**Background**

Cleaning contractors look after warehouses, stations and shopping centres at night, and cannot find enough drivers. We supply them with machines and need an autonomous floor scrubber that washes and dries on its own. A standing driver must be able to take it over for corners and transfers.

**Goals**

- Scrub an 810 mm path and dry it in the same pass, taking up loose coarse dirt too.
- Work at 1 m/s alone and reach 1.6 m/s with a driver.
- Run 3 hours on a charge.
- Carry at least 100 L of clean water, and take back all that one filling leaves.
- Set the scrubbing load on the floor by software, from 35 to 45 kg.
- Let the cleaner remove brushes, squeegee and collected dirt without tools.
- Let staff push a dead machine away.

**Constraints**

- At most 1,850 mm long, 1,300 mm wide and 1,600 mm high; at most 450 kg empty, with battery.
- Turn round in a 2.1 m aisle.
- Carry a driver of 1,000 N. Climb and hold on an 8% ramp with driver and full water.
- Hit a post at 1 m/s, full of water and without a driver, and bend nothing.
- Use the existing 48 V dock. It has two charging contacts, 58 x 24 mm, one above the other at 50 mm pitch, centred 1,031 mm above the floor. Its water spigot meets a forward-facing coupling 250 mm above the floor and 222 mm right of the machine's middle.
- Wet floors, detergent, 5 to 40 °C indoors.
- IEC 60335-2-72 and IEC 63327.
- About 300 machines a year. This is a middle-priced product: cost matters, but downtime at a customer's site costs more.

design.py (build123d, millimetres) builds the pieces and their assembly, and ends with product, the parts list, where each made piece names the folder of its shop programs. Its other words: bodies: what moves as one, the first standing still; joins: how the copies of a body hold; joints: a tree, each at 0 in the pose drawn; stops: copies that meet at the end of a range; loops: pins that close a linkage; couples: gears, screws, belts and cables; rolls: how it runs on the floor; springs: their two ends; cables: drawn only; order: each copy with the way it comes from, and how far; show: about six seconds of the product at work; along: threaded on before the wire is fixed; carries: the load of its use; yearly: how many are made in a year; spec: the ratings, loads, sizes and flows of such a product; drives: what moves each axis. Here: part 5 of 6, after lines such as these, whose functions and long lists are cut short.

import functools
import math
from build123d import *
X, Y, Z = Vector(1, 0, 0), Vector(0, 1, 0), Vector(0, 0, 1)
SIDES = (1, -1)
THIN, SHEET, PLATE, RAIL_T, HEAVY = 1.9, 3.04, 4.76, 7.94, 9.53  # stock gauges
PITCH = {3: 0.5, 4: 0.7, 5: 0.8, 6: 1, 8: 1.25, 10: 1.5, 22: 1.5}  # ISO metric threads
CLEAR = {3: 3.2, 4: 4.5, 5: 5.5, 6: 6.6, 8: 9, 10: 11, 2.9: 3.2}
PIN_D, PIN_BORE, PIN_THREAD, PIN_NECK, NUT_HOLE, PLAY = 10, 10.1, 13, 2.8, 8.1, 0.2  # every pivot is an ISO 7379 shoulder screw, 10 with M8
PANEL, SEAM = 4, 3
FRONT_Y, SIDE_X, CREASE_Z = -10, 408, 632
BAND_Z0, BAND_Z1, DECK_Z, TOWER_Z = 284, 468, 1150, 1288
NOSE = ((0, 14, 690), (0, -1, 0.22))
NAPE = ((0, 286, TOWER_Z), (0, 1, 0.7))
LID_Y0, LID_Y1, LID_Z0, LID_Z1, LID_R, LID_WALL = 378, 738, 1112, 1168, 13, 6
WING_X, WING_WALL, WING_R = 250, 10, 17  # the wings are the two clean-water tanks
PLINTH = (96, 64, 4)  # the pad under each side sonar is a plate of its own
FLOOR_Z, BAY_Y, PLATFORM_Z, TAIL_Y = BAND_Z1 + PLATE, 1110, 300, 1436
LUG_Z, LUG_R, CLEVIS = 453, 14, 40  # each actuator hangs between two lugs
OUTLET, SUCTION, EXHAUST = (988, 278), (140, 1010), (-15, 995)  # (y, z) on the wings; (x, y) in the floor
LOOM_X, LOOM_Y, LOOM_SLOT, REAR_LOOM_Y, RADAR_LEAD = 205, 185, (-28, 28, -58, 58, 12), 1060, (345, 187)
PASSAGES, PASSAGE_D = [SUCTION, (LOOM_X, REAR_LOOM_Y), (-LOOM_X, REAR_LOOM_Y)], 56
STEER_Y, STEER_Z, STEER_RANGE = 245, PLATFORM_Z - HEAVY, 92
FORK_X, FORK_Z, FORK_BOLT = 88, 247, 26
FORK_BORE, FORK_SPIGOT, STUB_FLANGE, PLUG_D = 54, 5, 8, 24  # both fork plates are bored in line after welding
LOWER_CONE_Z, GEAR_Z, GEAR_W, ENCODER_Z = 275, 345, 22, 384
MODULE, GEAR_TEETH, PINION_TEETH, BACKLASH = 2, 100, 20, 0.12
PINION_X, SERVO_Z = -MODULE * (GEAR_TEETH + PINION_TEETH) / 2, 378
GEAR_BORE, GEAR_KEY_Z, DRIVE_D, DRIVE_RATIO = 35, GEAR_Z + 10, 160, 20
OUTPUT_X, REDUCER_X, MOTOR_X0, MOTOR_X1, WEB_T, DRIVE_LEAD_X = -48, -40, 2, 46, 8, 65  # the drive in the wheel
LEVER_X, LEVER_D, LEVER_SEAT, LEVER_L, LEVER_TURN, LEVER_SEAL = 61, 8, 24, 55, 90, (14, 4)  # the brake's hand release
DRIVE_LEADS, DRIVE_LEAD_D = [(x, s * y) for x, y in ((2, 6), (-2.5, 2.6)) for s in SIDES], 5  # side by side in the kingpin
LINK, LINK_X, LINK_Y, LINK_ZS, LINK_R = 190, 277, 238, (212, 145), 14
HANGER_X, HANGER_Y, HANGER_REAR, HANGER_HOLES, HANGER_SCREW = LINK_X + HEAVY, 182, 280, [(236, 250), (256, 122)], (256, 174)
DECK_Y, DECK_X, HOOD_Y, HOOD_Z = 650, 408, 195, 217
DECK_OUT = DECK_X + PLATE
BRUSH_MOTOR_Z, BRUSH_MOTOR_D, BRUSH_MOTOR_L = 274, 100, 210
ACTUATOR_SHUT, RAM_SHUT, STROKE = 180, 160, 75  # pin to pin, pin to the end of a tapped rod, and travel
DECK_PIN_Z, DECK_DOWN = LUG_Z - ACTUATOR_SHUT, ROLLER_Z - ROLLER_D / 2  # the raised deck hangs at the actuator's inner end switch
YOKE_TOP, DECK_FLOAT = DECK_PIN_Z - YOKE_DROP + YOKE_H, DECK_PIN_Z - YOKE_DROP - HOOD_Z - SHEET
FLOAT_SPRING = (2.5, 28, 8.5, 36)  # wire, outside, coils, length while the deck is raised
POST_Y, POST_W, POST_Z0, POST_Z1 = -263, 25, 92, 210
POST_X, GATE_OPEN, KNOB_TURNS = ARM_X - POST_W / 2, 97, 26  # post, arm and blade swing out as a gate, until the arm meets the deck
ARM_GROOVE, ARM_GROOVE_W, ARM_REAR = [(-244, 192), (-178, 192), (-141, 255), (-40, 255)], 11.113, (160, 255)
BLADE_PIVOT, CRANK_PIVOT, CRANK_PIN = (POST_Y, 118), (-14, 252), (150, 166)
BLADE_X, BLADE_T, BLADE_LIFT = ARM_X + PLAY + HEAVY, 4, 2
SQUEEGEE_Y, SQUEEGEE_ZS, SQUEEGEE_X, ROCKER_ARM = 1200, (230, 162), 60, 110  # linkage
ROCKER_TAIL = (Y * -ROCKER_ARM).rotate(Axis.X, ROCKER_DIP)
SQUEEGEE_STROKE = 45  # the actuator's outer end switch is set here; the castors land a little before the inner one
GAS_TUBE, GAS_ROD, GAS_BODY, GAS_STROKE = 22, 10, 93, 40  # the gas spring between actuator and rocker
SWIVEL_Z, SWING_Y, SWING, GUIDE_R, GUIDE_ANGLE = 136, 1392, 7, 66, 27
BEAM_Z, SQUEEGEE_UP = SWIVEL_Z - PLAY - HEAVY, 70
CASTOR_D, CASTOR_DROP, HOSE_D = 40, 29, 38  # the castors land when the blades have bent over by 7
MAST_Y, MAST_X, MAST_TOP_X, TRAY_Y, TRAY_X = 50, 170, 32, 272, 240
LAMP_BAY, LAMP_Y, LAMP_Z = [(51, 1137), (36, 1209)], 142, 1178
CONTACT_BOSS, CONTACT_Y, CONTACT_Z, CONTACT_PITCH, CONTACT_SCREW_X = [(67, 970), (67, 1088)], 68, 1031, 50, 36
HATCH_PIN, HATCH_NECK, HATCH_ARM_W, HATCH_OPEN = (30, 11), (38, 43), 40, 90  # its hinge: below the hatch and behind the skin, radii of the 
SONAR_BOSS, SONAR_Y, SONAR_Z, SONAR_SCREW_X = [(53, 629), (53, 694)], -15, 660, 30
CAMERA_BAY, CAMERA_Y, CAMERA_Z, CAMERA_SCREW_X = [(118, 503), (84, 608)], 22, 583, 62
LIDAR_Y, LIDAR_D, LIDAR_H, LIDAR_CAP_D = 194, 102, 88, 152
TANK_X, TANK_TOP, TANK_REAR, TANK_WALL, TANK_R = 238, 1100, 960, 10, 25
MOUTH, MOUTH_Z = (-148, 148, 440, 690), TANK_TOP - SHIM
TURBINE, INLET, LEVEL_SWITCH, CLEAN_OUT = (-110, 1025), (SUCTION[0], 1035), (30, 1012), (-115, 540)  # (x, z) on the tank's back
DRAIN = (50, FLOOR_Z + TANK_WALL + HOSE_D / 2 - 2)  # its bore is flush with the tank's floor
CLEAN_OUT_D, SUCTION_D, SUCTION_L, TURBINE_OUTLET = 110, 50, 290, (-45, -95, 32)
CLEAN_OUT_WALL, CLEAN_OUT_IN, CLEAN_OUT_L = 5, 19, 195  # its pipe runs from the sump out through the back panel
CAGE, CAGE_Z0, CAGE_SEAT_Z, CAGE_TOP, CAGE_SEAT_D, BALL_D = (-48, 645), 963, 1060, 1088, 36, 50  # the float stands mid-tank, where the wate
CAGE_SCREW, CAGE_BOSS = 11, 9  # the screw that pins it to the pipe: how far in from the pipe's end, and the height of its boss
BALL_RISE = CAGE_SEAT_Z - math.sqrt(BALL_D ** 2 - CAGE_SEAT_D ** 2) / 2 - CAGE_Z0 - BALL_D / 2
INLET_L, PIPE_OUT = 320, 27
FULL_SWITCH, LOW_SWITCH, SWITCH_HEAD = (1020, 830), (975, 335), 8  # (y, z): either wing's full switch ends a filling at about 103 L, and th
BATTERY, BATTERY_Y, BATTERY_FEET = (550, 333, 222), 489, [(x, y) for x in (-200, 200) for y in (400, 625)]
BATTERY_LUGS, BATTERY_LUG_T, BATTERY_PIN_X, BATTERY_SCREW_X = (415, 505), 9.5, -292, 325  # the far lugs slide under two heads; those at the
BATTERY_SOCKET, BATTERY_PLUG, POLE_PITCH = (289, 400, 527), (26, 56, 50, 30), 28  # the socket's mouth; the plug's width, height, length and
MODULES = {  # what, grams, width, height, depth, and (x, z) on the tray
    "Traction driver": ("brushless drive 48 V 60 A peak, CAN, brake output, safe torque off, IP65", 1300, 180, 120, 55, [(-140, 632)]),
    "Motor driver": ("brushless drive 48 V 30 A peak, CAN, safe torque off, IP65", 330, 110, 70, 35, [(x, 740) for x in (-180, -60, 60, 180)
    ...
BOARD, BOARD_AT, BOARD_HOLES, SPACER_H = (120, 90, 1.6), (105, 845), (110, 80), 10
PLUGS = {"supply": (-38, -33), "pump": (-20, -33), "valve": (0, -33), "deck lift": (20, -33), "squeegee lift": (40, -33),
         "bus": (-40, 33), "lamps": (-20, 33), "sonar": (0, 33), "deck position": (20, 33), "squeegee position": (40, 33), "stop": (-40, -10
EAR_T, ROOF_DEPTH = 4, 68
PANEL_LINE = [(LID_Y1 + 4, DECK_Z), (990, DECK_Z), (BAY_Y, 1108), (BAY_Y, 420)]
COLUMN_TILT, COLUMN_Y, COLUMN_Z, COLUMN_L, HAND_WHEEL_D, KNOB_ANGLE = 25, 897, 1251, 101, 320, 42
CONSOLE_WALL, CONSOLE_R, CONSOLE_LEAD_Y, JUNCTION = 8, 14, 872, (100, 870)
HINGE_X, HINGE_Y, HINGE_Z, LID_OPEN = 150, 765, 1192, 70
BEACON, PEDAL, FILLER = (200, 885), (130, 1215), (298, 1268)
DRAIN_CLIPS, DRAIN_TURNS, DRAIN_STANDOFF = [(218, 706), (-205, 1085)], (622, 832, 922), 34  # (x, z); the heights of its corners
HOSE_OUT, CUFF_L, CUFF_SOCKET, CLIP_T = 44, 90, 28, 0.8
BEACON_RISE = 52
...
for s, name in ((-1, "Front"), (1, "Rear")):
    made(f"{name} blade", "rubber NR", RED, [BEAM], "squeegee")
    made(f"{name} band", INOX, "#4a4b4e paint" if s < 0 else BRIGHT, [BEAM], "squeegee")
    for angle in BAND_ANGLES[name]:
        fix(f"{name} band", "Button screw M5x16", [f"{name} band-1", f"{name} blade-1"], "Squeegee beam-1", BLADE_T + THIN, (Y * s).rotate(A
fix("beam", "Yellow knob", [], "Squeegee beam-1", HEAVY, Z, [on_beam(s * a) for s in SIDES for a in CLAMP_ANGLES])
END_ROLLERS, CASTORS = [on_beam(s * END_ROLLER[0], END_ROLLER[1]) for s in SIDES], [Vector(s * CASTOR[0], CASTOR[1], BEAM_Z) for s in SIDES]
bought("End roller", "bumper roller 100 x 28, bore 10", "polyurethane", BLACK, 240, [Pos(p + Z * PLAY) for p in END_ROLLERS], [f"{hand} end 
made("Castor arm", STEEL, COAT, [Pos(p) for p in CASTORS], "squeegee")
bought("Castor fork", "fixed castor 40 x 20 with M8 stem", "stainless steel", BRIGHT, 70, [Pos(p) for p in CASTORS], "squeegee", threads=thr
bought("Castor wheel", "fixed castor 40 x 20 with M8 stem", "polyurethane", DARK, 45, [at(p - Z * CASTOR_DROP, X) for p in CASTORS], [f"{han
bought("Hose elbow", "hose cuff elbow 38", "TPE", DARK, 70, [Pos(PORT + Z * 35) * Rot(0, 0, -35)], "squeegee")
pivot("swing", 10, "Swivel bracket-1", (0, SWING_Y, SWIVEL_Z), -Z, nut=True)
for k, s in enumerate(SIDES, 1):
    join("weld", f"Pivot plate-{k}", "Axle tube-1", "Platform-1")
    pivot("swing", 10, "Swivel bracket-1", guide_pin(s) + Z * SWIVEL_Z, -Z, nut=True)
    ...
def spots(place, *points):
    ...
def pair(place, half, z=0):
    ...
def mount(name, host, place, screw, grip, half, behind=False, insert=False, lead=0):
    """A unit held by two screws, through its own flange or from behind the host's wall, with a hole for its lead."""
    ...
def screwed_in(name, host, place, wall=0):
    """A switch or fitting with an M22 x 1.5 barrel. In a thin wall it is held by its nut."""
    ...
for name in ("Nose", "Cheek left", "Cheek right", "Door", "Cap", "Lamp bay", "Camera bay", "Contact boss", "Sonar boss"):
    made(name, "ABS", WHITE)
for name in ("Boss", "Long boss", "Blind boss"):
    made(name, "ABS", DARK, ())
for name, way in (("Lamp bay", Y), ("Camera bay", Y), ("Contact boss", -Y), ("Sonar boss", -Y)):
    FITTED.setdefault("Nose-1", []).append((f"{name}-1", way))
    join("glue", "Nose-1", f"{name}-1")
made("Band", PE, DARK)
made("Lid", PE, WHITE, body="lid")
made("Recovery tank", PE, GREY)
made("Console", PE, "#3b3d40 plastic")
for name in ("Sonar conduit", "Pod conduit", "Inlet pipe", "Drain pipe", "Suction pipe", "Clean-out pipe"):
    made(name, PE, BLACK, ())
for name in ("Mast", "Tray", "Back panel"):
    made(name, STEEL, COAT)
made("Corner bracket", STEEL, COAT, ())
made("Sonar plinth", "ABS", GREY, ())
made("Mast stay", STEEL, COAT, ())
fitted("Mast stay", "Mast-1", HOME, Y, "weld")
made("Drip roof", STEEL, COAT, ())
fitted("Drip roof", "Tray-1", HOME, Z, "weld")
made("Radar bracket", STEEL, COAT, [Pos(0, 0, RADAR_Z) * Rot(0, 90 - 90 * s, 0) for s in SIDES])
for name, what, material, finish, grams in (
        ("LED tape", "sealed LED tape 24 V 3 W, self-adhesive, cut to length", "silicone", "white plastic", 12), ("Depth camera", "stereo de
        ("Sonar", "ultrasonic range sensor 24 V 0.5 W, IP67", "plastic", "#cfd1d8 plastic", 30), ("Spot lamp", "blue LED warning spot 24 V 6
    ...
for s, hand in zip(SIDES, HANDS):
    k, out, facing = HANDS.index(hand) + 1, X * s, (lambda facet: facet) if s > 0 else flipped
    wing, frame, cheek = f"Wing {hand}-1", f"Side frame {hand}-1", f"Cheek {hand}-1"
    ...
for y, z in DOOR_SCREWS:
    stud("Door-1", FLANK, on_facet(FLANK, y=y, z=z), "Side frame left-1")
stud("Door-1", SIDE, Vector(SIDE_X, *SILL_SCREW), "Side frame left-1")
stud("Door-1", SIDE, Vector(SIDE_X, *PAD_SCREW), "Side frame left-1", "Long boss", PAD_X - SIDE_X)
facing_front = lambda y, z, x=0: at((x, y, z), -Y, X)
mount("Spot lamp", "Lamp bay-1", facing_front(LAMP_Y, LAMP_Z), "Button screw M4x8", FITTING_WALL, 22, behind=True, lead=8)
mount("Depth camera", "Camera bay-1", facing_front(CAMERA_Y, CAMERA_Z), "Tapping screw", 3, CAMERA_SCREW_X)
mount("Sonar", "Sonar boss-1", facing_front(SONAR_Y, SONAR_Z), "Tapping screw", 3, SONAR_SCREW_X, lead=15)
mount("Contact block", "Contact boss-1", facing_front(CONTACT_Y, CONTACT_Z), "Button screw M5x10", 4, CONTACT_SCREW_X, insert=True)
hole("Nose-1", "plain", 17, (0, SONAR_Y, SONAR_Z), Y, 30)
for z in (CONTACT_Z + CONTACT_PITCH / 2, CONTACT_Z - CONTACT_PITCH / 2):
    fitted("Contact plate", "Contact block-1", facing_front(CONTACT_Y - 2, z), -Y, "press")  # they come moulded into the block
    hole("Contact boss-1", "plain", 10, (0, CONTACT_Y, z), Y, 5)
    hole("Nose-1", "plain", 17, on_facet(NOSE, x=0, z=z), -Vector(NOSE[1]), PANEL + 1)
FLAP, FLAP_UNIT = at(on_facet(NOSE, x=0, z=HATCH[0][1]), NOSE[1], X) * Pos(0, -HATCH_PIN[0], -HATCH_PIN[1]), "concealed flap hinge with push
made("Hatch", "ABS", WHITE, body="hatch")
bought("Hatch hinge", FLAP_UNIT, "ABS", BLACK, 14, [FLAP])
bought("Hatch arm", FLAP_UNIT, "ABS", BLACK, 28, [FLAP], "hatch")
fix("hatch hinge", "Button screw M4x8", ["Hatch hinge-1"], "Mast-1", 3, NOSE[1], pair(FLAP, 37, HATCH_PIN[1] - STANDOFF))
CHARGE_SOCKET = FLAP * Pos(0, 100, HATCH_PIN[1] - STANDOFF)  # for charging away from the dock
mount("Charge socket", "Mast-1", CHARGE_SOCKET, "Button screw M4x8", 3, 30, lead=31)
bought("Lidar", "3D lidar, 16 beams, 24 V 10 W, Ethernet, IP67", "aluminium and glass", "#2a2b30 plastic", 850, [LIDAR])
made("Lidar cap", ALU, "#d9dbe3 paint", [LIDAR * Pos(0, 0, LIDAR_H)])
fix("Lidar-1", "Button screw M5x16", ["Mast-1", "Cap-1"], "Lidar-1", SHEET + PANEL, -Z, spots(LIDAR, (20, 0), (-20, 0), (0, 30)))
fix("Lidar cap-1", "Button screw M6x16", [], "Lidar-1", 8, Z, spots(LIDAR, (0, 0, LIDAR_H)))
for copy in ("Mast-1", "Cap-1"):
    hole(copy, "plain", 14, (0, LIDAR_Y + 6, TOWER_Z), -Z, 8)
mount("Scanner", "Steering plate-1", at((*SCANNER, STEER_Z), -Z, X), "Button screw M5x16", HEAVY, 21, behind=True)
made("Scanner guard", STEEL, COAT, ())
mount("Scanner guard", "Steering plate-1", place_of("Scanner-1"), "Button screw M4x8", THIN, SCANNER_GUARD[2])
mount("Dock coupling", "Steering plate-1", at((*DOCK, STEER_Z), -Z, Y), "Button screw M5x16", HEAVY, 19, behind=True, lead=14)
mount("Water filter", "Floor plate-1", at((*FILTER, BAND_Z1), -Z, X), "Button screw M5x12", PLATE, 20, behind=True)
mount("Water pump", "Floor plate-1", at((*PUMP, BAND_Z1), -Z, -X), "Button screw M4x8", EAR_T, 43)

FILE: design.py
mount("Water valve", "Floor plate-1", at((*VALVE, BAND_Z1), -Z, X), "Button screw M4x8", EAR_T, 28)
mount("Pedal", "Platform-1", Pos(*PEDAL, PLATFORM_Z + PLATE), "Button screw M5x10", EAR_T, 52, lead=12)

# ---- Parts list: tank, battery and tray
on_tank = lambda x, z, out=0: at((x, TANK_REAR + out, z), Y, -X)
bought("Lid gasket", "push-in lip seal, 40 Shore A, free height 30, 20 N/m at 20, cut to length", "rubber EPDM", "black rubber", 140, ())
bought("Basket", "debris strainer 76 x 130 with set collar for 38 pipe", "stainless steel", BRIGHT, 430, [on_tank(*INLET, PIPE_OUT - INLET_L) * Rot(180, 0, 0)])
fix("basket", "Star knob", [], "Basket-1", 8, -X, [on_tank(*INLET, PIPE_OUT - INLET_L + 26).position - X * (HOSE_D / 2 + 8)])  # its tip bears on the pipe
fitted("Lid gasket", "Recovery tank-1", Pos(0, 0, MOUTH_Z), Z, "press")
fitted("Suction pipe", "Recovery tank-1", on_tank(*TURBINE) * Rot(180, 0, 0), Y, "weld")
fitted("Clean-out pipe", "Recovery tank-1", on_tank(*CLEAN_OUT, -CLEAN_OUT_IN), Y, "weld")
fitted("Clean-out port", "Clean-out pipe-1", on_tank(*CLEAN_OUT, CLEAN_OUT_L - CLEAN_OUT_IN), Y, "weld")
FLOAT_UNIT, BALL_AT = "ball float shut-off with mesh demister, socket for 50 pipe", Vector(*CAGE, CAGE_Z0 + BALL_D / 2)
bought("Float cage", FLOAT_UNIT, "PP", BLACK, 190, [Pos(*CAGE)])
bought("Float ball", FLOAT_UNIT, "PP", "white plastic", 8, [Pos(BALL_AT)], "float ball")
join("press", "Suction pipe-1", "Float cage-1")
CAGE_PIN = Vector(TURBINE[0], TANK_REAR - SUCTION_L + CAGE_SCREW, TURBINE[1] + SUCTION_D / 2)
fix("float cage", "Long tapping screw", [], "Float cage-1", 0, Z, [CAGE_PIN + Z * CAGE_BOSS])
hole("Suction pipe-1", "plain", CLEAR[2.9], CAGE_PIN, -Z, 6)
join("press", "Turbine-1", copy_of("Turbine gasket", on_tank(*TURBINE)))
for name, spot, length, cuff in (("Inlet pipe", INLET, INLET_L, "Hose elbow"), ("Drain pipe", DRAIN, PIPE_OUT + TANK_R, "Hose cuff")):
    stub = fitted(name, "Recovery tank-1", on_tank(*spot, PIPE_OUT - length), Y, "weld")
    fitted(cuff, stub, on_tank(*spot, PIPE_OUT) * Rot(0, 0, -90), Y, "press")
for spot, d, depth in ((TURBINE, SUCTION_D, TANK_WALL + 2), (INLET, HOSE_D, TANK_WALL + 2), (DRAIN, HOSE_D, TANK_R)):
    hole("Recovery tank-1", "plain", d, on_tank(*spot).position, -Y, depth)
screwed_in("Level switch", "Recovery tank-1", on_tank(*LEVEL_SWITCH))
screwed_in("Level switch", "Wing left-1", at((WING_X, *FULL_SWITCH), -X))
screwed_in("Level switch", "Wing right-1", at((-WING_X, *FULL_SWITCH), X))
screwed_in("Level switch", "Wing left-1", at((WING_X, *LOW_SWITCH), -X))
for spot in PASSAGES:
    grommet = copy_of("Large grommet", Pos(*spot, BAND_Z1))
    FIXINGS.setdefault("grommets", []).append((grommet, Z, 20))
    join("snap", "Floor plate-1", grommet)
bought("Silencer", "push-in exhaust silencer for a 56 hole, 38 stub", "TPE", BLACK, 110, [Pos(*EXHAUST, BAND_Z1)])
join("snap", "Floor plate-1", "Silencer-1")
TURBINE_UNIT = "brushless vacuum motor 48 V 500 W with bypass turbine, tangential outlet, 18 kPa"
bought("Turbine", TURBINE_UNIT, "steel and plastic", ZINC, 2100, [on_tank(*TURBINE)])
bought("Impeller", TURBINE_UNIT, "aluminium", "aluminium", 300, [on_tank(*TURBINE)], "impeller")
EXHAUST_CUFFS = [fitted("Hose cuff", host, place, Plane(place).z_dir, "press")
                 for host, place in (("Turbine-1", on_tank(*TURBINE) * at(TURBINE_OUTLET, -Y)), ("Silencer-1", Pos(*EXHAUST, BAND_Z1 + 35)))]
fix("turbine", "Button screw M6x16", ["Turbine-1"], "Recovery tank-1", 5, Y, circle_of(on_tank(*TURBINE), 82, 3, 0, 30), True)
PACK, SOCKET = Pos(0, BATTERY_Y, FLOOR_Z), at(BATTERY_SOCKET, -Y, X)
bought("Battery", "LiFePO4 battery 48 V 120 Ah with management, protection that wakes on a charger, thermistor, 150 A fuse and touch-proof socket, steel case", "steel and cells", "#30343a paint", 58000, [PACK])
bought("Battery plug", "keyed two-pole traction plug 175 A with pull handle, for 25 mm2", "PC", "blue plastic", 170, [SOCKET])
join("press", "Battery-1", "Battery plug-1")  # its contact springs hold it
fix("Battery-1", "Button screw M6x20", ["Battery-1"], "Floor plate-1", BATTERY_LUG_T, Z, [(BATTERY_SCREW_X, y, FLOOR_Z) for y in BATTERY_LUGS], sheet=PLATE)
for y in BATTERY_LUGS:
    pivot("battery pins", 10, "Floor plate-1", (BATTERY_PIN_X, y, FLOOR_Z), Z, nut=True)
for name, (what, grams, width, _, _, seats) in MODULES.items():
    bought(name, what, "aluminium and plastic", "#3d4450 paint", grams, ())
    for x, z in seats:
        mount(name, "Tray-1", facing_front(TRAY_Y, z, x), "Button screw M4x8", EAR_T, width / 2 - 7)
BOARD_SEAT = facing_front(TRAY_Y - SPACER_H, BOARD_AT[1], BOARD_AT[0])
made("IO board", "FR4", "green plastic", [BOARD_SEAT])
bought("Board spacer", "hexagon spacer M3 x 10, male and female", "brass", "brass", 2, (), threads=thread(True, 3, PITCH[3], 0, -6))
for corner in GridLocations(*BOARD_HOLES, 2, 2):
    spacer = copy_of("Board spacer", BOARD_SEAT * corner * Pos(0, 0, -SPACER_H))
    FITTED["Tray-1"].append((spacer, -Y))
    hole("Tray-1", "tapped", 3, place_of(spacer).position, Y, 7)
    fix("IO board-1", "Cap screw M3x6", [], spacer, BOARD[2], -Y, spots(BOARD_SEAT * corner, (0, 0)))
FITTED["Tray-1"].append(("IO board-1", -Y))

# ---- Parts list: driver's place
COLUMN = Pos(0, COLUMN_Y, COLUMN_Z) * Rot(-COLUMN_TILT, 0, 0)
SENSOR_UNIT = "steer-by-wire sensor 24 V with 2 N m friction brake, CAN"
bought("Steering sensor", SENSOR_UNIT, "aluminium", "black paint", 520, [COLUMN])
bought("Sensor shaft", SENSOR_UNIT, "steel", "steel", 210, [COLUMN], "hand wheel")
bought("Hand wheel", "steering wheel 320 with spinner knob, bore 18, keyway", "polyurethane on steel", "#222325 plastic", 1100, [COLUMN], "hand wheel")
fix("sensor", "Button screw M5x10", ["Steering sensor-1"], "Console-1", 5, Plane(COLUMN).z_dir, circle_of(COLUMN, 39, 6, 0, 30), True)
fix("Hand wheel-1", "Button screw M8x20", ["Hand wheel-1"], "Sensor shaft-1", 8.5, Plane(COLUMN).z_dir, spots(COLUMN, (0, 0, 69.5)))
fix("Console-1", "Button screw M6x12", ["Back panel-1"], "Console-1", SHEET, -Z, [(s * 125, y, DECK_Z + SHEET) for s in SIDES for y in (845, 950)], True)
hole("Console-1", "plain", 56, COLUMN.position, -Plane(COLUMN).z_dir, CONSOLE_WALL + 2)
for copy in ("Console-1", "Back panel-1"):
    hole(copy, "plain", 56, (0, CONSOLE_LEAD_Y, DECK_Z), Z, CONSOLE_WALL + 5)
screwed_in("Key switch", "Console-1", COLUMN * Pos(95, 35))
FITTED["Back panel-1"] = [("Console-1", Z)]
a, b = (Vector(0, y, z) for y, z in beside(PANEL_LINE[1:3], SHEET))
SCREEN = at((a + b) / 2, X.cross(b - a), X)
mount("Screen", "Back panel-1", SCREEN, "Button screw M4x8", SHEET, 70, behind=True, lead=20)
bought("Button nut", "lock nut M22 x 1.5 of the stop button", "PA6", BLACK, 2, (), threads=thread(False, 22, PITCH[22], 0, 5))
STOP_SEATS = [SCREEN * Pos(REAR_STOP_X, 0), at(on_facet(NAPE, x=FRONT_STOP[0], z=FRONT_STOP[1]), NAPE[1], X)]
for seat, host, wall in zip(STOP_SEATS, ("Back panel-1", "Cap-1"), (SHEET, PANEL)):
    screwed_in("Stop button", host, seat, wall)
mount("Junction box", "Back panel-1", facing_front(BAY_Y, JUNCTION[1], JUNCTION[0]), "Button screw M4x8", SHEET, 55, behind=True)

PIECES["Drain clip"]["flexible"] = True
for x, z in DRAIN_CLIPS:
    mount("Drain clip", "Back panel-1", at((x, BAY_Y + SHEET, z), Y, -X), "Button screw M4x8", CLIP_T, 7)
DRAIN_END = Pos(spots(place_of("Drain clip-2"), (0, 0, DRAIN_STANDOFF))[0])
fitted("Drain cuff", "Drain clip-2", DRAIN_END, Y, "clamp")
fitted("Drain cap", "Drain cuff-1", DRAIN_END * Pos(0, 0, CUFF_L / 2), Z, "press")
mount("Beacon", "Back panel-1", Pos(*BEACON, DECK_Z + SHEET), "Button screw M4x8", SHEET, 20, behind=True, lead=10)
RISER = Pos(-BEACON[0], BEACON[1], DECK_Z + SHEET)
made("Beacon riser", "ABS", BLACK, [RISER])
FITTED["Back panel-1"] += [("Beacon riser-1", Z), (copy_of("Beacon", RISER * Pos(0, 0, BEACON_RISE)), Z)]
fix("Beacon-2", "Cap screw M4x60", ["Back panel-1"], "Beacon-2", SHEET + BEACON_RISE, -Z, pair(RISER, 20, BEACON_RISE))
for point in pair(RISER, 20):
    hole("Beacon riser-1", "plain", CLEAR[4], point, Z, BEACON_RISE + 0.5)
hole("Back panel-1", "plain", 10, RISER.position, -Z, 10)
for s in SIDES:
    for name, host, screw, grip, way, y, z, half in (("Hinge base", "Back panel-1", "Button screw M5x8", SHEET, -Z, HINGE_Y, DECK_Z + SHEET, 27), ("Hinge leaf", "Lid-1", "Button screw M5x10", 4, Z, HINGE_Y - 64, LID_Z1, 21)):
        copy = copy_of(name, Pos(s * HINGE_X, HINGE_Y, HINGE_Z), BODY[host])
        fix(name, screw, [copy if way == Z else host], host if way == Z else copy, grip, way, pair(Pos(s * HINGE_X, y, z), half), way == Z)


# ---- Screws that were used, and the threads that they enter
for name, (standard, d, length) in SCREWS.items():
    if name in PLACES and standard[0].isupper():
        PIECES[name] = {"bought": standard, "finish": "blackened steel"}
    elif name.startswith("Flange"):
        bought(name, standard, "stainless steel", "blackened steel", round(2 + 0.18 * length, 1), (), threads=thread(True, d, PITCH[d], 0, -length))
    elif "knob" in name:
        bought(name, standard, "PA6 and steel", "#d9d326 plastic" if name == "Yellow knob" else BLACK, 18, (), threads=thread(True, d, PITCH[d], 0, -length))
    elif name in PLACES:
        bought(name, standard, "alloy steel 12.9", "blackened steel", round(6.2 + 0.617 * length, 1), (), threads=thread(True, d, PITCH[d], -PIN_NECK, -PIN_THREAD))
for name, holes in HOLES.items():
    for kind, d, start, way, depth in holes.values():
        if kind == "tapped" and "bought" in PIECES[name]:
            PIECES[name].setdefault("threads", []).append({"male": False, "d": d, "pitch": PITCH[d], "from": list(start), "to": list(start + way * depth)})


# ---- Axes
def hinge(name, on, moves, point, axis=X, **more):
    return {"name": name, "type": "hinge", "on": on, "moves": moves, "at": list(point), "axis": list(axis), **more}


def loop(a, b, point, **more):
    return {"between": [a, b], "at": list(point), "axis": list(X), **more}


def drive(joint, fixed, moving, rated, peak, speed, **more):
    return {"joint": joint, "by": [fixed, moving], "rated": rated, "peak": peak, "speed": speed, **more}


def squeegee_stroke(drop):
    """How far the rod runs in to lower the squeegee by this much."""
    foot = ROCKER_FOOT - ROCKER_TAIL + ROCKER_TAIL.rotate(Axis.X, -math.degrees(math.asin(drop / LINK)))
    return round((foot - ROCKER_TOP).length - (ROCKER_FOOT - ROCKER_TOP).length, 1)


JOINTS = [
    hinge("steering", "frame", "fork", (0, STEER_Y, STEER_Z), Z, range=[-STEER_RANGE, STEER_RANGE]),
    hinge("pinion", "frame", "pinion", SERVO.position, Z),
    hinge("front wheel", "fork", "front wheel", AXLE.position),
    hinge("traction rotor", "fork", "traction rotor", AXLE.position),
    hinge("brake release", "fork", "brake lever", LEVER.position - Y * (LEVER_SEAT + 7), -Y, range=[0, LEVER_TURN], holds_by=["Traction brake-1", "Brake lever-1"]),
    hinge("hand wheel", "frame", "hand wheel", COLUMN.position, Plane(COLUMN).z_dir, holds_by=["Steering sensor-1", "Sensor shaft-1"]),
    hinge("lid", "frame", "lid", (0, HINGE_Y, HINGE_Z), -X, range=[0, LID_OPEN], holds_by=["Hinge base-1", "Hinge leaf-1"]),
    hinge("turbine", "frame", "impeller", on_tank(*TURBINE).position, Y),
    hinge("deck actuator", "frame", "deck actuator", (0, DECK_Y, LUG_Z)),
    hinge("deck lift", "deck actuator", "deck rod", DECK_PIN, -Z, type="slide", range=[0, STROKE]),
    hinge("deck", "left deck link 1", "deck", (HANGER_X, LINK_Y + LINK, LINK_ZS[0])),
    hinge("deck float", "deck", "deck yoke", DECK_PIN, -Z, type="slide", range=[0, DECK_FLOAT], after={"deck lift": DECK_DOWN}, holds_by="load"),
    hinge("hopper", "deck", "hopper", place_of("Hopper rod-2").position, type="slide", range=[0, 2 * DECK_OUT], comes_out=True, after={"left gate knob": 360 * KNOB_TURNS, "left gate": GATE_OPEN}),
    hinge("squeegee actuator", "frame", "squeegee actuator", ROCKER_TOP),
    hinge("float ball", "frame", "float ball", BALL_AT, Z, type="slide", range=[0, BALL_RISE], holds_by="load"),
    hinge("hatch", "frame", "hatch", FLAP.position, range=[0, HATCH_OPEN], holds_by=["Hatch hinge-1", "Hatch arm-1"]),
    hinge("squeegee lift", "squeegee actuator", "squeegee rod", GAS_SEAT, STRUT, type="slide", range=[-SQUEEGEE_STROKE, 0], after={"squeegee relief": 0}),
    hinge("squeegee relief", "squeegee rod", "relief rod", GAS_SEAT + STRUT * GAS_BODY, STRUT, type="slide", range=[squeegee_stroke(SQUEEGEE_UP), 0], after={"squeegee lift": 0},
          holds_by=["Gas spring tube-1", "Gas spring rod-1"]),
    *(hinge(body, "frame", body, (s * SQUEEGEE_X, SQUEEGEE_Y, z)) for _, s, z, body in SQUEEGEE_LINKS),
    hinge("swivel", "rocker", "swivel", (SQUEEGEE_X, SQUEEGEE_Y + LINK, SQUEEGEE_ZS[0])),
    hinge("squeegee swing", "swivel", "squeegee", (0, SWING_Y, SWIVEL_Z), Z, range=[-SWING, SWING], holds_by="load")]
LOOPS = [loop("deck rod", "deck yoke", DECK_PIN), loop("relief rod", "rocker", ROCKER_FOOT),
         *(loop(body, "swivel", (s * SQUEEGEE_X, SQUEEGEE_Y + LINK, z)) for _, s, z, body in SQUEEGEE_LINKS[1:])]
STOPS = [{"joint": "deck float", "at": 0, "between": ["Lift yoke-1", "Float post-1"]}, {"joint": "deck float", "at": DECK_FLOAT, "between": ["Lift yoke-1", "Hood-1"]},
         {"joint": "hopper", "at": 0, "between": ["Hopper face-1", "Deck end left-1"]}]
SPRINGS = [{"copy": f"Blade spring-{k}", "from": [gate, list(SPRING_ENDS[s][0])], "to": [crank, list(SPRING_ENDS[s][1])]} for k, (s, gate, crank) in enumerate(zip(SIDES, GATES, CRANKS), 1)]
SPRINGS += [{"copy": f"Float spring-{k}", "from": ["deck yoke", list(seat)], "to": ["deck", list(seat + Z * FLOAT_SPRING[3])]} for k, seat in enumerate(FLOAT_SEATS, 1)]
COUPLES = [{"follows": "pinion", "drive": "steering", "ratio": -GEAR_TEETH / PINION_TEETH, "between": ["Steering pinion-1", "Steering gear-1"]},
           {"follows": "traction rotor", "drive": "front wheel", "ratio": DRIVE_RATIO, "between": ["Traction rotor-1", "Traction output-1"], "unit": True}]
DRIVES = [drive("steering", "Steering servo-1", "Servo shaft-1", 55, 150, 60), drive("front wheel", "Traction motor-1", "Traction rotor-1", 52, 130, 900, brake=True),
          drive("deck lift", "Actuator body-1", "Actuator rod-1", 1100, 1500, 16, brake=True), drive("squeegee lift", "Actuator body-2", "Tapped rod-1", 1100, 1500, 16, brake=True),
          drive("turbine", "Turbine-1", "Impeller-1", 0.26, 0.4, 108000)]
for k, (s, hand) in enumerate(zip(SIDES, HANDS), 1):
    side_pin = lambda y, z: Vector(s * BLADE_X, DECK_Y + y, z)
    links = [f"{hand} deck link {n}" for n in (1, 2)]
    JOINTS[8:8] = [hinge(body, "frame", body, (s * HANGER_X, LINK_Y, z)) for body, z in zip(links, LINK_ZS)]
    JOINTS += [hinge(f"{hand} wheel", "frame", f"{hand} wheel", REAR_HUBS[k - 1].position),
               hinge(ROLLERS[s], "deck", ROLLERS[s], DRIVEN[k - 1].position), hinge(ROTORS[k - 1], "deck", ROTORS[k - 1], MOTORS[k - 1].position),
               hinge(f"{hand} gate knob", "deck", f"{hand} gate knob", side_pin(*ARM_REAR), X * s, type="screw", pitch=PITCH[6], range=[0, 360 * KNOB_TURNS], comes_out=True),
               hinge(f"{hand} gate", "deck", f"{hand} gate", POSTS[k - 1].position + Z * POST_Z1, Z * -s, range=[0, GATE_OPEN], after={f"{hand} gate knob": 360 * KNOB_TURNS}),
               hinge(f"{hand} blade", f"{hand} gate", f"{hand} blade", side_pin(*BLADE_PIVOT), range=[0, BLADE_LIFT]), hinge(f"{hand} crank", f"{hand} gate", f"{hand} crank", side_pin(*CRANK_PIVOT)),
               hinge(f"{hand} end roller", "squeegee", f"{hand} end roller", END_ROLLERS[k - 1], Z), hinge(f"{hand} castor", "squeegee", f"{hand} castor", CASTORS[k - 1] - Z * CASTOR_DROP)]
    LOOPS += [loop(body, "deck", (s * HANGER_X, LINK_Y + LINK, z)) for body, z in zip(links, LINK_ZS) if body != "left deck link 1"]
    LOOPS.append(loop(f"{hand} crank", f"{hand} blade", side_pin(*CRANK_PIN), type="slot", along=list((side_pin(*CRANK_PIVOT) - side_pin(*CRANK_PIN)).normalized())))
    COUPLES.append({"follows": ROTORS[k - 1], "drive": ROLLERS[s], "between": [f"Motor pulley-{k}", f"Roller pulley-{k}"], "belt": f"Belt-{k}"})
    DRIVES.append(drive(ROLLERS[s], f"Brush motor-{k}", f"Brush rotor-{k}", 7.3, 15, 4500))


# ---- Order of assembly
DETOURS = {"Lidar-1": (0, 0, -200), "Cheek left-1": (-150, 0, 0), "Cheek right-1": (150, 0, 0), "deck actuator foot": (0, 0, 69), "deck lugs": (0, -80, 0), "basket": (0, -80, 0),
           "bumper left": (120, 0, 60), "bumper right": (-120, 0, 60)}
TRAVELS = {"Sonar conduit": 160, "Pod conduit": 130, "Inlet pipe": 340, "Suction pipe": 300, "Level switch": 90}


def put(way, travel, *copies, then=()):
    """then: further straight moves on the way out from its place."""
    way = Vector(way).normalized()
    return [{"put": list(copies), **({"path": [list(way * travel), *map(list, then)]} if then else {"from": list(way), "travel": travel})}]


def first(*copies):
    return [{"put": list(copies)}]


def group(name, way, travel, *steps, then=()):
    return [{"group": name, "steps": sum(steps, [])}, *put(way, travel, f"@{name}", then=then)]


def screws(*keys):
    sets, detour = {}, DETOURS.get(keys[0])
    for copy, way, travel in (entry for key in keys for entry in FIXINGS.get(key, ())):
        sets.setdefault((tuple(round(v, 6) for v in way), travel), []).append(copy)
    return [put(way, travel, *copies, then=[detour] if detour and Vector(detour).dot(Vector(way)) >= 0 else ())[0] for (way, travel), copies in sets.items()]


def fittings(*hosts):
    return [step for host in hosts for copy, way in FITTED.get(host, ()) for step in fit(way, TRAVELS.get(copy.rpartition("-")[0], 45), copy)]


def fit(way, travel, *copies):
    """Each copy gets its fittings on the bench, goes to its place, and is screwed on."""
    return [step for c in copies for step in (group(f"{c} fitted", way, travel, first(c), fittings(c)) if c in FITTED else put(way, travel, c)) + screws(c)]


def rings(size, number):
    return f"Bearing {size} outer-{number}", f"Bearing {size} inner-{number}"


def spindle_unit(out, housing, number, spindle):
    return first(f"Roller housing-{housing}") + put(-out, 20, *rings(6004, number)) + put(out, 30, f"Spindle spacer-{housing}") + put(out, 20, *rings(6004, number + 1)) + put(-out, 70, spindle)


def deck_side(k, out, hand):
    return sum([
        group(f"roller drive {k}", -out, 60, spindle_unit(out, k, 4 * k - 2, f"Drive spindle-{k}"), put(Z, 80, f"Drive pin-{k}")), screws(f"Roller housing-{k}"),
        put(-out, 40, f"Brush motor-{k}", f"Brush rotor-{k}"), screws(f"brush motor {k}"), put(Z.cross(out), 12, f"Pulley key-{k}"),
        put(out, 40, f"Roller pulley-{k}", f"Motor pulley-{k}"), put(out, 10, f"Spindle washer-{k}"), screws(f"Drive spindle-{k}"), [{"put": [f"Belt-{k}"], "in_place": "wound"}],
        put(out, 40, f"Belt cover-{k}"), screws(f"belt cover {k}")], [])


def deck_blade(k, out, hand):
    return sum([
        put(out, 850, f"Roller-{3 - k}"),
        group(f"idler {k}", out, 90, spindle_unit(out, k + 2, 4 * k, f"Idler spindle-{k}"), put(out, 10, f"Spindle washer-{k + 2}"), screws(f"Idler spindle-{k}"),
              put(out, 20, f"Idler plate-{k}"), screws(f"Roller housing-{k + 2}")), screws(f"idler {k}"),
        group(f"gate {k}", out, 40, first(f"Blade post-{k}"), fit(out, 30, f"Side arm {hand}-1")), screws(f"post {k}"), screws(f"arm {k}"),
        group(f"side blade {k}", out, 30, first(f"Blade carrier-{k}"), put(out, 10, f"Side blade-{k}"), put(out, 10, f"Clamp strip-{k}"), screws(f"strip {k}"),
              group(f"tensioner {k}", Y, 15, first(TENSIONERS[k - 1][0]), put(-Y, 20, TENSIONERS[k - 1][1]))), screws(f"carrier {k}"),
        fit(out, 30, f"Crank-{k}"), screws(f"crank {k}"), put(out, 20, f"Blade spring-{k}")], [])


def rear_wheel(k, out, hand):
    return group(f"{hand} wheel", out, 90, first(f"Rear wheel-{k}"), put(-out, 25, *rings(6205, 2 * k - 1)), put(out, 60, f"Wheel spacer-{k}"), put(out, 25, *rings(6205, 2 * k))) + put(out, 20, f"Axle washer-{k}")


def each_side(steps):
    return steps(1, X, "left") + steps(2, -X, "right")


ORDER = sum([
    first("Axle tube-1"), each_side(lambda k, out, _: put(out, 320, f"Pivot plate-{k}") + put(out, 130, f"Rail-{k}") + put(out, 60, f"Stub axle-{k}")),
    put(Z, 200, "Cross plate-1"), put(-Z, 30, "Steering plate-1"), put(Z, 30, "Floor plate-1"), put(Z, 60, "Platform-1"), put(-Z, 30, *(f"Actuator lug-{k}" for k in range(1, 5))),
    fit(X, 20, "Rocker-1", "Link-6"), fit(-X, 20, "Link-5", "Link-7"), put(-Z, 130, "Swivel bracket-1"), screws("squeegee links"),
    group("squeegee strut", X.cross(-STRUT), 60, first("Actuator body-2", "Tapped rod-1"), put(STRUT, 20, "Gas spring tube-1", "Gas spring rod-1"), then=[(0, 0, -400)]),
    screws("squeegee actuator top", "squeegee actuator foot"),
    put(-Z, 40, "Actuator body-1", "Actuator rod-1"), screws("deck actuator top"),
    group("kingpin housing", -Z, 70, first("Kingpin housing-1"), put(-Z, 50, "Taper cup-1", "Taper cone-1"), put(-Z, 20, "Kingpin seal-1"), put(Z, 30, "Taper cup-2")), screws("housing"),
    group("fork", -Z, 160, first("Fork bridge-1"), put(X, 20, "Fork plate-1"), put(-X, 20, "Bearing plate-1"), put(Z, 20, "Kingpin-1"), screws("kingpin"), fit(-Z, 20, "Lead guard-1"),
          group("wheel drive", -X, FORK_SPIGOT + 1, first(*(f"Traction {part}-1" for part in ("motor", "rotor", "reducer", "output", "brake", "encoder"))), put(X, 50, "Motor cup-1"), screws("motor cup"),
                put(Z, 20, "Lead seal-1"), put(-Y, 30, "Lever seal-1"), put(-Y, 60, "Brake lever-1"),
                put(-X, 110, "Front wheel-1"), put(-X, 20, "Wheel stub-1"), screws("front wheel"), put(-X, 25, *rings(6004, 1)), then=[(0, 0, -200)]), screws("fork"),
          fit(-X, 40, "Stub housing-1"), put(X, 20, "Blanking plug-1"), put(-X, 20, "Blanking plug-2")),
    put(Z, 80, "Taper cone-2"), put(X, 20, "Gear key-1"), put(-X, 20, "Gear key-2"), put(Z, 60, "Steering gear-1"), put(Z, 40, "Kingpin nut-1"),
    put(Z, 20, "Encoder ring-1"), put(Z, 30, "Servo bracket-1"), screws("servo bracket"),
    group("steering servo", Z, 140, first("Steering servo-1", "Servo shaft-1"), put(-Z, 30, "Steering pinion-1"), put(-Z, 10, "Pinion washer-1"), screws("pinion")), screws("servo"),
    put(Z, 20, "Encoder reader-1"), screws("reader"), fit(Z, 260, "Gear guard-1"),
    fittings("Steering plate-1", "Floor plate-1"), screws("battery pins"), put(Z, 20, "Mat-1"), fittings("Platform-1"),
    fit(-Z, 30, "Hanger left-1", "Hanger right-1"), screws("hangers"),
    each_side(lambda k, out, hand: fit(out, 200, f"Wing {hand}-1")), fit(-Y, 560, "Band-1"),
    each_side(rear_wheel), screws("rear wheels"), put(X, 20, "Wheel cap-1"), put(-X, 20, "Wheel cap-2"),
    fit(Z, 100, "Side frame left-1", "Side frame right-1", "Tray-1", "Mast-1", "Corner bracket-1", "Corner bracket-2"), put(NOSE[1], 60, "Hatch hinge-1", "Hatch arm-1"), screws("hatch hinge"),
    fit(Z, 160, "Cap-1"), fit(Z, 20, "Lidar-1", "Lidar cap-1"),
    each_side(lambda k, out, hand: fit(out, 200, f"Cheek {hand}-1")), fit(X, 760, "Battery-1"), put(-Y, 35, "Battery plug-1", then=[(200, 0, 0)]),
    group("recovery tank", Y, 1100, first("Recovery tank-1"), fittings("Recovery tank-1"), group("turbine", Y, 30, first("Turbine-1", "Impeller-1"), put(-Y, 10, "Turbine gasket-1"), fittings("Turbine-1")), screws("turbine"),
          put(-Y, 50, "Basket-1", then=[(-60, 0, 0), (0, 0, 140)]), screws("basket"), put(-Y, 50, "Float cage-1", "Float ball-1", then=[(20, 0, 0), (0, 0, 170)]), screws("float cage")),
    screws("shims"), screws("Recovery tank-1"), screws("grommets"), fit(Z, 130, "Silencer-1"), fit(Z, 60, "Lid-1"),
    group("back panel", Z, 3, first("Back panel-1"), fittings("Back panel-1"), put(Plane(COLUMN).z_dir, 60, "Steering sensor-1", "Sensor shaft-1"), screws("sensor"), fit(Plane(COLUMN).z_dir, 40, "Hand wheel-1"),
          put(Z, 20, "Hinge base-1", "Hinge leaf-1"), put(Z, 20, "Hinge base-2", "Hinge leaf-2"), screws("Hinge base"), then=[(0, 75, 0), (0, 0, 750)]), screws("Back panel-1"),
    screws("Hinge leaf"), fit(-Y, 200, "Nose-1"), put(-Y, 30, "Hatch-1"), fit(X, 60, "Door-1"),
    group("deck", -Z, 300, first("Hood-1"), put(X, 20, "Deck end left-1"), put(-X, 20, "Hopper rod-1", "Hopper rod-2"), put(-X, 20, "Deck end right-1"),
          put(-Y, 50, "Link lug-1", "Link lug-2"), each_side(lambda k, out, _: put(out, 20, f"Gate lug-{2 * k - 1}", f"Gate lug-{2 * k}", f"Arm spacer-{k}")),
          fittings("Hood-1", "Deck end left-1", "Deck end right-1"), put(Z, 20, "Spray bar-1"), screws("spray bar"),
          group("float", Z, 20, first("Lift yoke-1"), fittings("Lift yoke-1"), put(Z, 20, "Float spring-1", "Float spring-2"), put(Z, 110, "Float post-1", "Float post-2")), fit(-Z, 20, "Hood doubler-1"),
          each_side(deck_side), group("hopper", X, 850, first("Hopper-1"), put(X, 20, "Hopper face-1")), each_side(deck_blade)),
    fit(-X, 20, "Link-1", "Link-2"), fit(X, 20, "Link-3", "Link-4"), screws("deck links"), screws("deck lugs"), screws("deck actuator foot"),
    fit(X, 20, "Bumper bracket-1"), fit(-X, 20, "Bumper bracket-2"),
    group("bumper", -Z, 140, first("Bumper plate-1"), fit(-Z, 20, "Apron-1"), put(Z, 20, "Bumper tube-1"), put(Y, 20, "Tube plug-1", "Tube plug-2"), put(-Z, 70, "Skirt-1"), screws("skirt studs"), screws("skirt")), screws("bumper left"), screws("bumper right"),
    group("swing plate", -Z, 60, first("Swing plate-1"), put(Z, 10, "Suction stub-1"), put(Z, 30, "Hose elbow-1")), screws("swing"),
    group("squeegee", -Z, 60, first("Squeegee beam-1"), *(put(way, 20, f"{name} blade-1") + put(way, 20, f"{name} band-1") + screws(f"{name} band") for name, way in (("Front", -Y), ("Rear", Y))),
          put(Z, 20, "Castor arm-1", "Castor arm-2"), screws("castor arms"), each_side(lambda k, *_: put(-Z, 25, f"Castor fork-{k}", f"Castor wheel-{k}")), screws("castors"),
          put(Z, 20, "End roller-1", "End roller-2"), screws("end rollers")), screws("beam")], [])


# ---- Cables and hoses
CABLES = []


def cable(d, *route, finish="black rubber", bend=3.5):
    """Straight runs between corners that are rounded to bend diameters. A body's name in the route holds for the points after it."""
    body, corners, through = "frame", [], []
    for entry in route:
        if isinstance(entry, str):
            body = entry
        else:
            corners.append((body, Vector(entry)))
    ways = [(b - a).normalized() for (_, a), (_, b) in zip(corners, corners[1:])]
    for (body, p), a, b in zip(corners, ways[:1] + ways, ways + ways[-1:]):
        cut = bend * d * math.tan(math.radians(a.get_angle(b)) / 2)
        through += [[body, list(p - a * cut), list(a)], [body, list(p + b * cut), list(b)]][:1 + (cut > 0.5)]
    CABLES.append({"d": d, "finish": finish, "through": through})


def plug(name, y, dx=0, dz=0, number=1):
    """The first two corners of a lead that leaves a unit on the tray, or a plug of the board, and runs forward to y."""
    start, = spots(BOARD_SEAT, (*PLUGS[name], BOARD[2])) if name in PLUGS else spots(PLACES[name][number - 1], (0, 0, MODULES[name][4]))
    return (start.X + dx, start.Y, start.Z + dz), (start.X + dx, y, start.Z + dz)


def jumper(d, y, a, b, **more):
    cable(d, *plug(a[0], y, *a[1:]), *plug(b[0], y, *b[1:])[::-1], **more)


def feed(d, y, pole, to, **more):
    cable(d, pole, (pole[0], y, pole[2]), *plug(to[0], y, *to[1:])[::-1], **more)


def battery_lead(side, dx, **more):
    """From the plug along the back of the tray, and out under it."""
    pole, = spots(SOCKET, (0, side * POLE_PITCH / 2, BATTERY_PLUG[2]))
    end, corner = plug("Fuse block", 208, dx, -18)
    y, z = TRAY_Y + 27, 509 + 9 * side
    cable(9, pole, (pole.X, y, pole.Z), (end[0], y, z), (*corner[:2], z), corner, end, **more)


def down(x, y, z):
    """Through a slot in the floor, to the height at which the lead runs aft."""
    return (x, y, 540), (x, y, z)


def wheel_lead(k, y):
    """Down the kingpin, along the slot of the fork's bridge, and through the seal of the motor cup."""
    dx, dy = DRIVE_LEADS[k]
    high, low = 494 + 2 * dy, FORK_Z - 4.5 + dx
    cable(DRIVE_LEAD_D, *plug("Traction driver", y, 65, -3 * dy), (dx, y, high), (dx, STEER_Y + dy, high), "fork", (dx, STEER_Y + dy, ENCODER_Z + 11), (dx, STEER_Y + dy, low),
          (DRIVE_LEAD_X + dx, STEER_Y + dy, low), (DRIVE_LEAD_X + dx, STEER_Y + dy, 153))


def brush_lead(s, y, driver):
    cable(10, *plug("Motor driver", y, 25 * s, 0, driver), *down(s * 208, y, 410), (s * 208, 400, 410), (s * 130, 450, 400), "deck", (s * 130, DECK_Y, 400), (s * 130, DECK_Y, BRUSH_MOTOR_Z),
          (s * (DECK_X - BRUSH_MOTOR_L), DECK_Y, BRUSH_MOTOR_Z))


def junction(dx, dz):
    return JUNCTION[0] + dx, POD_CONDUIT[0], JUNCTION[1] + dz


def overhead(dx, z=1122):
    """From the junction box into the gap above the recovery tank."""
    return junction(dx, 50), junction(dx, 175), (JUNCTION[0] + dx, 985, z)


# Supply rails
# 48 V, 100 A (205 A peak), 25 mm2: battery, its plug behind the door, main fuse, contactor, back to the branch fuses. From there the traction driver
#   (60 A, 10 mm2) and the four motor drivers (25 A, 2.5 mm2: turbine 11 A, two brush motors 15 A each, steering 5 A).
#   The precharge fills the drivers' 5 mF through 22 ohm (2.5 A at first); the contactor closes 0.6 s later, on 0.25 V.
#   Ahead of the contactor: the converter (15 A, 1.5 mm2), the charging socket and the dock (50 A and 10 mm2 each).
# 24 V, 15 A: converter to the fuse strip. From there the computer (5 A, with lidar, scanner, front camera and router), the safety relay (3 A),
#   the IO board (10 A) and the junction box (5 A).
# 24 V for drives, 7 A: from the IO board's stop plug through a safety output and back, to both actuator bridges, the pump and the valve.
# 5 V, 0.1 A: the IO board's regulator, for its own chips and the actuators' potentiometers.
# One CAN bus joins computer, drivers, IO board and junction box; the junction box's data lead carries USB too.
# The traction driver feeds the wheel motor (three leads of 6 mm2); a fourth serves brake, hand release switch and encoder. The steering driver reads the encoder ring.
# The IO board drives both actuators (H-bridges), pump, valve and front lamps, and reads both rods' positions and the front sonar.
# The junction box serves screen, steering sensor, pedal, beacons, tail lamps, side cameras, side sonars and the four level switches.
# Both dock plates are dead until the computer has docked and closes the two-pole dock contactor, whose mirror contact it reads.
# The touch-proof socket reaches the battery through its fuse alone, so it charges a flat or switched-off machine. The key has its own lead to the converter's remote input.
# The safety relay reads both stop buttons, the scanner, both radars, the pedal's presence switch (while the machine is driven by hand), the socket's pilot
#   contact and the computer's watchdog. Any of them takes the torque off all five drivers and drops the 24 V for drives; the spring brake then closes.
#   The stop buttons drop the contactor too, and the relay does not reset until the contactor's mirror contact has closed.
PLUS, MINUS = {"finish": "red rubber"}, {"finish": "black rubber"}
CONTACTS = [(0, CONTACT_Y + 6, CONTACT_Z + s * CONTACT_PITCH / 2) for s in SIDES]
battery_lead(-1, 13, **PLUS)
battery_lead(1, 41, **MINUS)
jumper(9, 176, ("Fuse block", -22, 10), ("Contactor", -15, 10), **PLUS)
jumper(9, 180, ("Contactor", 15, 10), ("Fuse block", 8, 10), **PLUS)
for s in SIDES:
    jumper(3, 144, ("Precharge", 7 * s, 14 - 5 * s), ("Contactor", 15 * s, 19), **PLUS)
jumper(7, 172, ("Fuse block", -43, -10), ("Traction driver", 55, -42), **PLUS)
jumper(7, 168, ("Fuse block", -43, -22), ("Traction driver", 55, -54), **MINUS)
jumper(9, 172, ("Fuse block", -43, 6), ("Motor driver", 5, -22, 1))
jumper(9, 196, ("Fuse block", -36, 23), ("Motor driver", 5, -22, 2))
jumper(9, 204, ("Fuse block", 30, 23), ("Motor driver", -5, -22, 3))
jumper(9, 188, ("Fuse block", 43, 9), ("Motor driver", -5, -22, 4))
jumper(8, 208, ("Fuse block", 43, -5), ("Converter", -30, -8))
# Charging
feed(7, 172, CONTACTS[0], ("Dock contactor", -8, 14), **PLUS)
feed(7, 188, CONTACTS[1], ("Dock contactor", -20, 0), **MINUS)
cable(7, *spots(CHARGE_SOCKET, (7, 0, -30), (7, 0, -58)), *plug("Fuse block", 140, -4, -8)[::-1], **PLUS)
cable(7, *spots(CHARGE_SOCKET, (-7, 0, -30), (-7, 0, -58)), *plug("Fuse block", 132, -24, -10)[::-1], **MINUS)
jumper(7, 136, ("Dock contactor", 4, -14), ("Fuse block", 22, 0), **PLUS)
jumper(7, 136, ("Dock contactor", 18, -14), ("Fuse block", 28, -12), **MINUS)
jumper(4, 188, ("Computer", 80, 55), ("Dock contactor", -20, -19))
# 24 V
jumper(8, 128, ("Converter", -50, 24), ("Fuse strip", -4, -9))
jumper(5, 192, ("Fuse strip", -28, 8), ("Computer", -60, 45))
jumper(5, 188, ("Fuse strip", 14, -4), ("Safety relay", -8, 20))
jumper(6, 188, ("Fuse strip", 28, 8), ("supply",))
cable(8, *plug("Fuse strip", 152, -19, -9), *down(214, 152, 440), (214, 900, 440), (212, REAR_LOOM_Y, 425), (212, REAR_LOOM_Y, 600), junction(50, -120), junction(50, -50))
# Data
jumper(4, 196, ("Computer", -70, -50), ("Motor driver", 15, 24, 1))
jumper(4, 188, ("Computer", 10, -50), ("Motor driver", -15, 24, 2))
jumper(4, 188, ("Computer", 60, -54), ("Motor driver", -15, 24, 3))
jumper(4, 160, ("Computer", 80, -54), ("Motor driver", -15, 24, 4))
jumper(5, 196, ("Computer", -30, -50), ("Traction driver", 15, 45))
jumper(5, 188, ("Computer", 80, 30), ("bus",))
jumper(5, 196, ("Computer", 60, 55), ("Router",))
cable(8, *plug("Computer", 152, 80, -10), *down(224, 152, 440), (224, 900, 440), (201, REAR_LOOM_Y, 405), (201, REAR_LOOM_Y, 600), junction(30, -120), junction(30, -50))
cable(6, *plug("Computer", 196, 30, 55), (0, 180, 1050), (0, LIDAR_Y + 6, 1200), (0, LIDAR_Y + 6, TOWER_Z))
cable(5, *plug("Computer", 176, 40, 0), (SCANNER[0] - 3, 140, 410), (SCANNER[0] - 3, SCANNER[1], 410), (SCANNER[0] - 3, SCANNER[1], STEER_Z))
cable(4, *plug("Computer", 180, 60, -20), (0, 100, CAMERA_Z), (0, CAMERA_Y + 16, CAMERA_Z))
cable(4, *plug("Converter", 220, 50, -10), *down(226, 220, 455), (224, REAR_LOOM_Y, 450), (224, REAR_LOOM_Y, 1085), (224, 985, 1112), (14, CONSOLE_LEAD_Y, 1112),
      (14, CONSOLE_LEAD_Y, 1174), *spots(COLUMN, (95, 35, -66), (95, 35, -36)))
# Safety circuit
jumper(5, 172, ("Safety relay", -40, -20), ("Contactor", 22, -14))  # coil
jumper(4, 196, ("Safety relay", -40, -10), ("Contactor", 22, -4))  # mirror contact
jumper(4, 196, ("Safety relay", 40, 22), ("Precharge", 0, 14))
jumper(4, 188, ("Safety relay", -40, 22), ("Traction driver", 60, 56))
for number, (y, dx) in enumerate(((172, -40), (196, -24), (180, 0), (192, 16)), 1):
    jumper(4, y, ("Safety relay", dx, 10), ("Motor driver", 0, 8, number))  # safe torque off
cable(4, *spots(CHARGE_SOCKET, (0, 8, -30), (0, 8, -66)), *plug("Safety relay", 196, 0, 20)[::-1])
jumper(6, 176, ("Safety relay", 8, 20), ("stop",))
jumper(4, 172, ("Computer", 80, -36), ("Safety relay", -24, 20))
cable(4, *plug("Safety relay", 168, -24, -20), (-208, 168, 552), (-208, 168, 452), (-210, REAR_LOOM_Y, 452), (-210, REAR_LOOM_Y, 700), (-205, 1030, 1000), *spots(STOP_SEATS[0], (0, 0, -60), (0, 0, -36)))
cable(4, *plug("Safety relay", 168, 24, 20), (40, 180, 1030), (FRONT_STOP[0], 220, 1100), *spots(STOP_SEATS[1], (0, 0, -60), (0, 0, -36)))
cable(4, *plug("Safety relay", 196, 24, -20), *down(208, 196, 452), (208, 900, 452), (186, REAR_LOOM_Y - 25, 445), (186, REAR_LOOM_Y - 25, 262), (PEDAL[0], PEDAL[1] + 3, 262),
      (PEDAL[0], PEDAL[1] + 3, PLATFORM_Z + PLATE))
cable(4, *plug("Safety relay", 200, 8, -20), (SCANNER[0] + 3, 140, 500), (SCANNER[0] + 3, 140, 410), (SCANNER[0] + 3, SCANNER[1], 410), (SCANNER[0] + 3, SCANNER[1], STEER_Z))
cable(4, *plug("Safety relay", 192, 40, 0), (270, 150, 600), *down(*RADAR_LEAD, RADAR_Z + 33))
cable(4, *plug("Safety relay", 176, -40, 0), (-270, 150, 600), *down(-RADAR_LEAD[0], RADAR_LEAD[1], RADAR_Z + 33))
# Motors
wheel_lead(0, 136)
wheel_lead(1, 184)
wheel_lead(2, 196)
wheel_lead(3, 188)
cable(7, *plug("Motor driver", 212, -25, 0, 2), (PINION_X, 140, 530), (PINION_X, STEER_Y - 30, 530))
cable(4, *plug("Motor driver", 224, 25, 0, 2), (-44, 140, 430), (-44, STEER_Y, 430), (-44, STEER_Y, SERVO_Z + PLATE + 12))
cable(9, *plug("Motor driver", 204, -35, 0, 1), *down(-222, 204, 455), (-222, REAR_LOOM_Y, 440), (-222, REAR_LOOM_Y, TURBINE[1]), (TURBINE[0] - 48, REAR_LOOM_Y, TURBINE[1]))
brush_lead(1, 136, 4)
brush_lead(-1, 152, 3)
# From the IO board
cable(4, *plug("sonar", 196), (0, 85, SONAR_Z), (0, SONAR_Y + 8, SONAR_Z))

cable(4, *plug("lamps", 208, 0, 2), (0, 170, LAMP_Z), (0, LAMP_Y, LAMP_Z))
cable(3, *plug("lamps", 160, 2.5, -2), (190, 90, 547), (190, FRONT_Y + PANEL + 3, 547))
cable(3, *plug("lamps", 220, -2.5, -2), (-190, 90, 547), (-190, FRONT_Y + PANEL + 3, 547))
cable(5, *plug("pump", 180), *down(-186, 180, 455), (-186, PUMP[1], 455), (PUMP[0] - 36, PUMP[1], 455))
cable(4, *plug("valve", 144), *down(-196, 144, 446), (-196, VALVE[1], 446), (VALVE[0] - 21, VALVE[1], 446))
cable(6, *plug("deck lift", 168), *down(184, 168, 455), (184, 520, 455), (0, 520, 455), "deck actuator", (0, DECK_Y - 57, LUG_Z - 60))
cable(4, *plug("deck position", 164), *down(190, 164, 446), (190, 520, 446), (0, 520, 446), "deck actuator", (0, DECK_Y - 57, LUG_Z - 70))
cable(6, *plug("squeegee lift", 184), *down(196, 184, 455), (196, 815, 455), (150, 820, 385), "squeegee actuator", *spots(PLACES["Actuator body"][1], (-38, 19, 60)))
cable(4, *plug("squeegee position", 160), *down(202, 160, 446), (202, 825, 446), (156, 830, 378), "squeegee actuator", *spots(PLACES["Actuator body"][1], (-38, 19, 70)))
# From the junction box
cable(5, *overhead(-22), (0, CONSOLE_LEAD_Y, 1122), *spots(COLUMN, (0, 0, -59), (0, 0, -45)))
cable(5, junction(-46, 50), junction(-46, 90), *spots(SCREEN, (0, 0, -45), (0, 0, 0)))
cable(4, Vector(junction(-50, 0)) - Y * 18, (50, 1030, JUNCTION[1]), (LEVEL_SWITCH[0], 1030, LEVEL_SWITCH[1]), on_tank(*LEVEL_SWITCH, SWITCH_HEAD).position)
cable(4, junction(66, 38), junction(95, 38), (195, *FULL_SWITCH), (WING_X - SWITCH_HEAD, *FULL_SWITCH))
cable(4, junction(-66, 38), (-195, 1088, 930), (-195, *FULL_SWITCH), (SWITCH_HEAD - WING_X, *FULL_SWITCH))
cable(4, junction(-10, -50), junction(-10, -120), (195, REAR_LOOM_Y - 12, 570), (195, REAR_LOOM_Y - 12, LOW_SWITCH[1]), (195, *LOW_SWITCH), (WING_X - SWITCH_HEAD, *LOW_SWITCH))
cable(4, junction(10, -50), junction(10, -120), (192, REAR_LOOM_Y, 600), (192, REAR_LOOM_Y, 270), (PEDAL[0], PEDAL[1] - 3, 270), (PEDAL[0], PEDAL[1] - 3, PLATFORM_Z + PLATE))
for s in SIDES:
    cable(4, *overhead(34 * s, 1132), (s * BEACON[0], BEACON[1], 1132), (s * BEACON[0], BEACON[1], DECK_Z + THIN))
    cable(4, junction(58 * s, 50), (JUNCTION[0] + 58 * s, *POD_CONDUIT), (s * 366, *POD_CONDUIT), *spots(pod_face(s), (0, 0, -16)))
    cable(3, junction(66 * s, 13), (s * 242, 1088, SIDE_SONAR[1]), (s * 242, *SIDE_SONAR), (s * (383 + PLINTH[2]), *SIDE_SONAR))
    cable(3, junction(66 * s, -35), (s * 200, 1088, 835), (s * 200, REAR_LOOM_Y + 15, 700), (s * 200, REAR_LOOM_Y + 15, 225), (s * 225, 1400, 186), (s * 440, 1400, 186), (s * 440, 1400, TAIL_LAMP[1] - 22))

# Clean water: two equal hoses join the wings to a tee in the middle, so that they fill and empty alike. Its stem joins the main, which runs
# from the dock coupling to strainer, valve, pump and spray bar. Dirty water: squeegee to tank, and the drain hose.
# The turbine's damp exhaust goes down through the floor.
HOSE, HOSE_Z, TEE_Y, MAIN_Y = {"finish": "grey rubber"}, 350, 750, 470
for s in SIDES:
    cable(12, (s * 220, *OUTLET), (s * 176, *OUTLET), (s * 176, 900, HOSE_Z), (s * 176, TEE_Y, HOSE_Z), (s * 6, TEE_Y, HOSE_Z), **HOSE)
cable(12, (0, TEE_Y - 6, HOSE_Z), (0, TEE_Y - 35, HOSE_Z), (80, 680, HOSE_Z), (80, MAIN_Y + 6, 346), **HOSE)
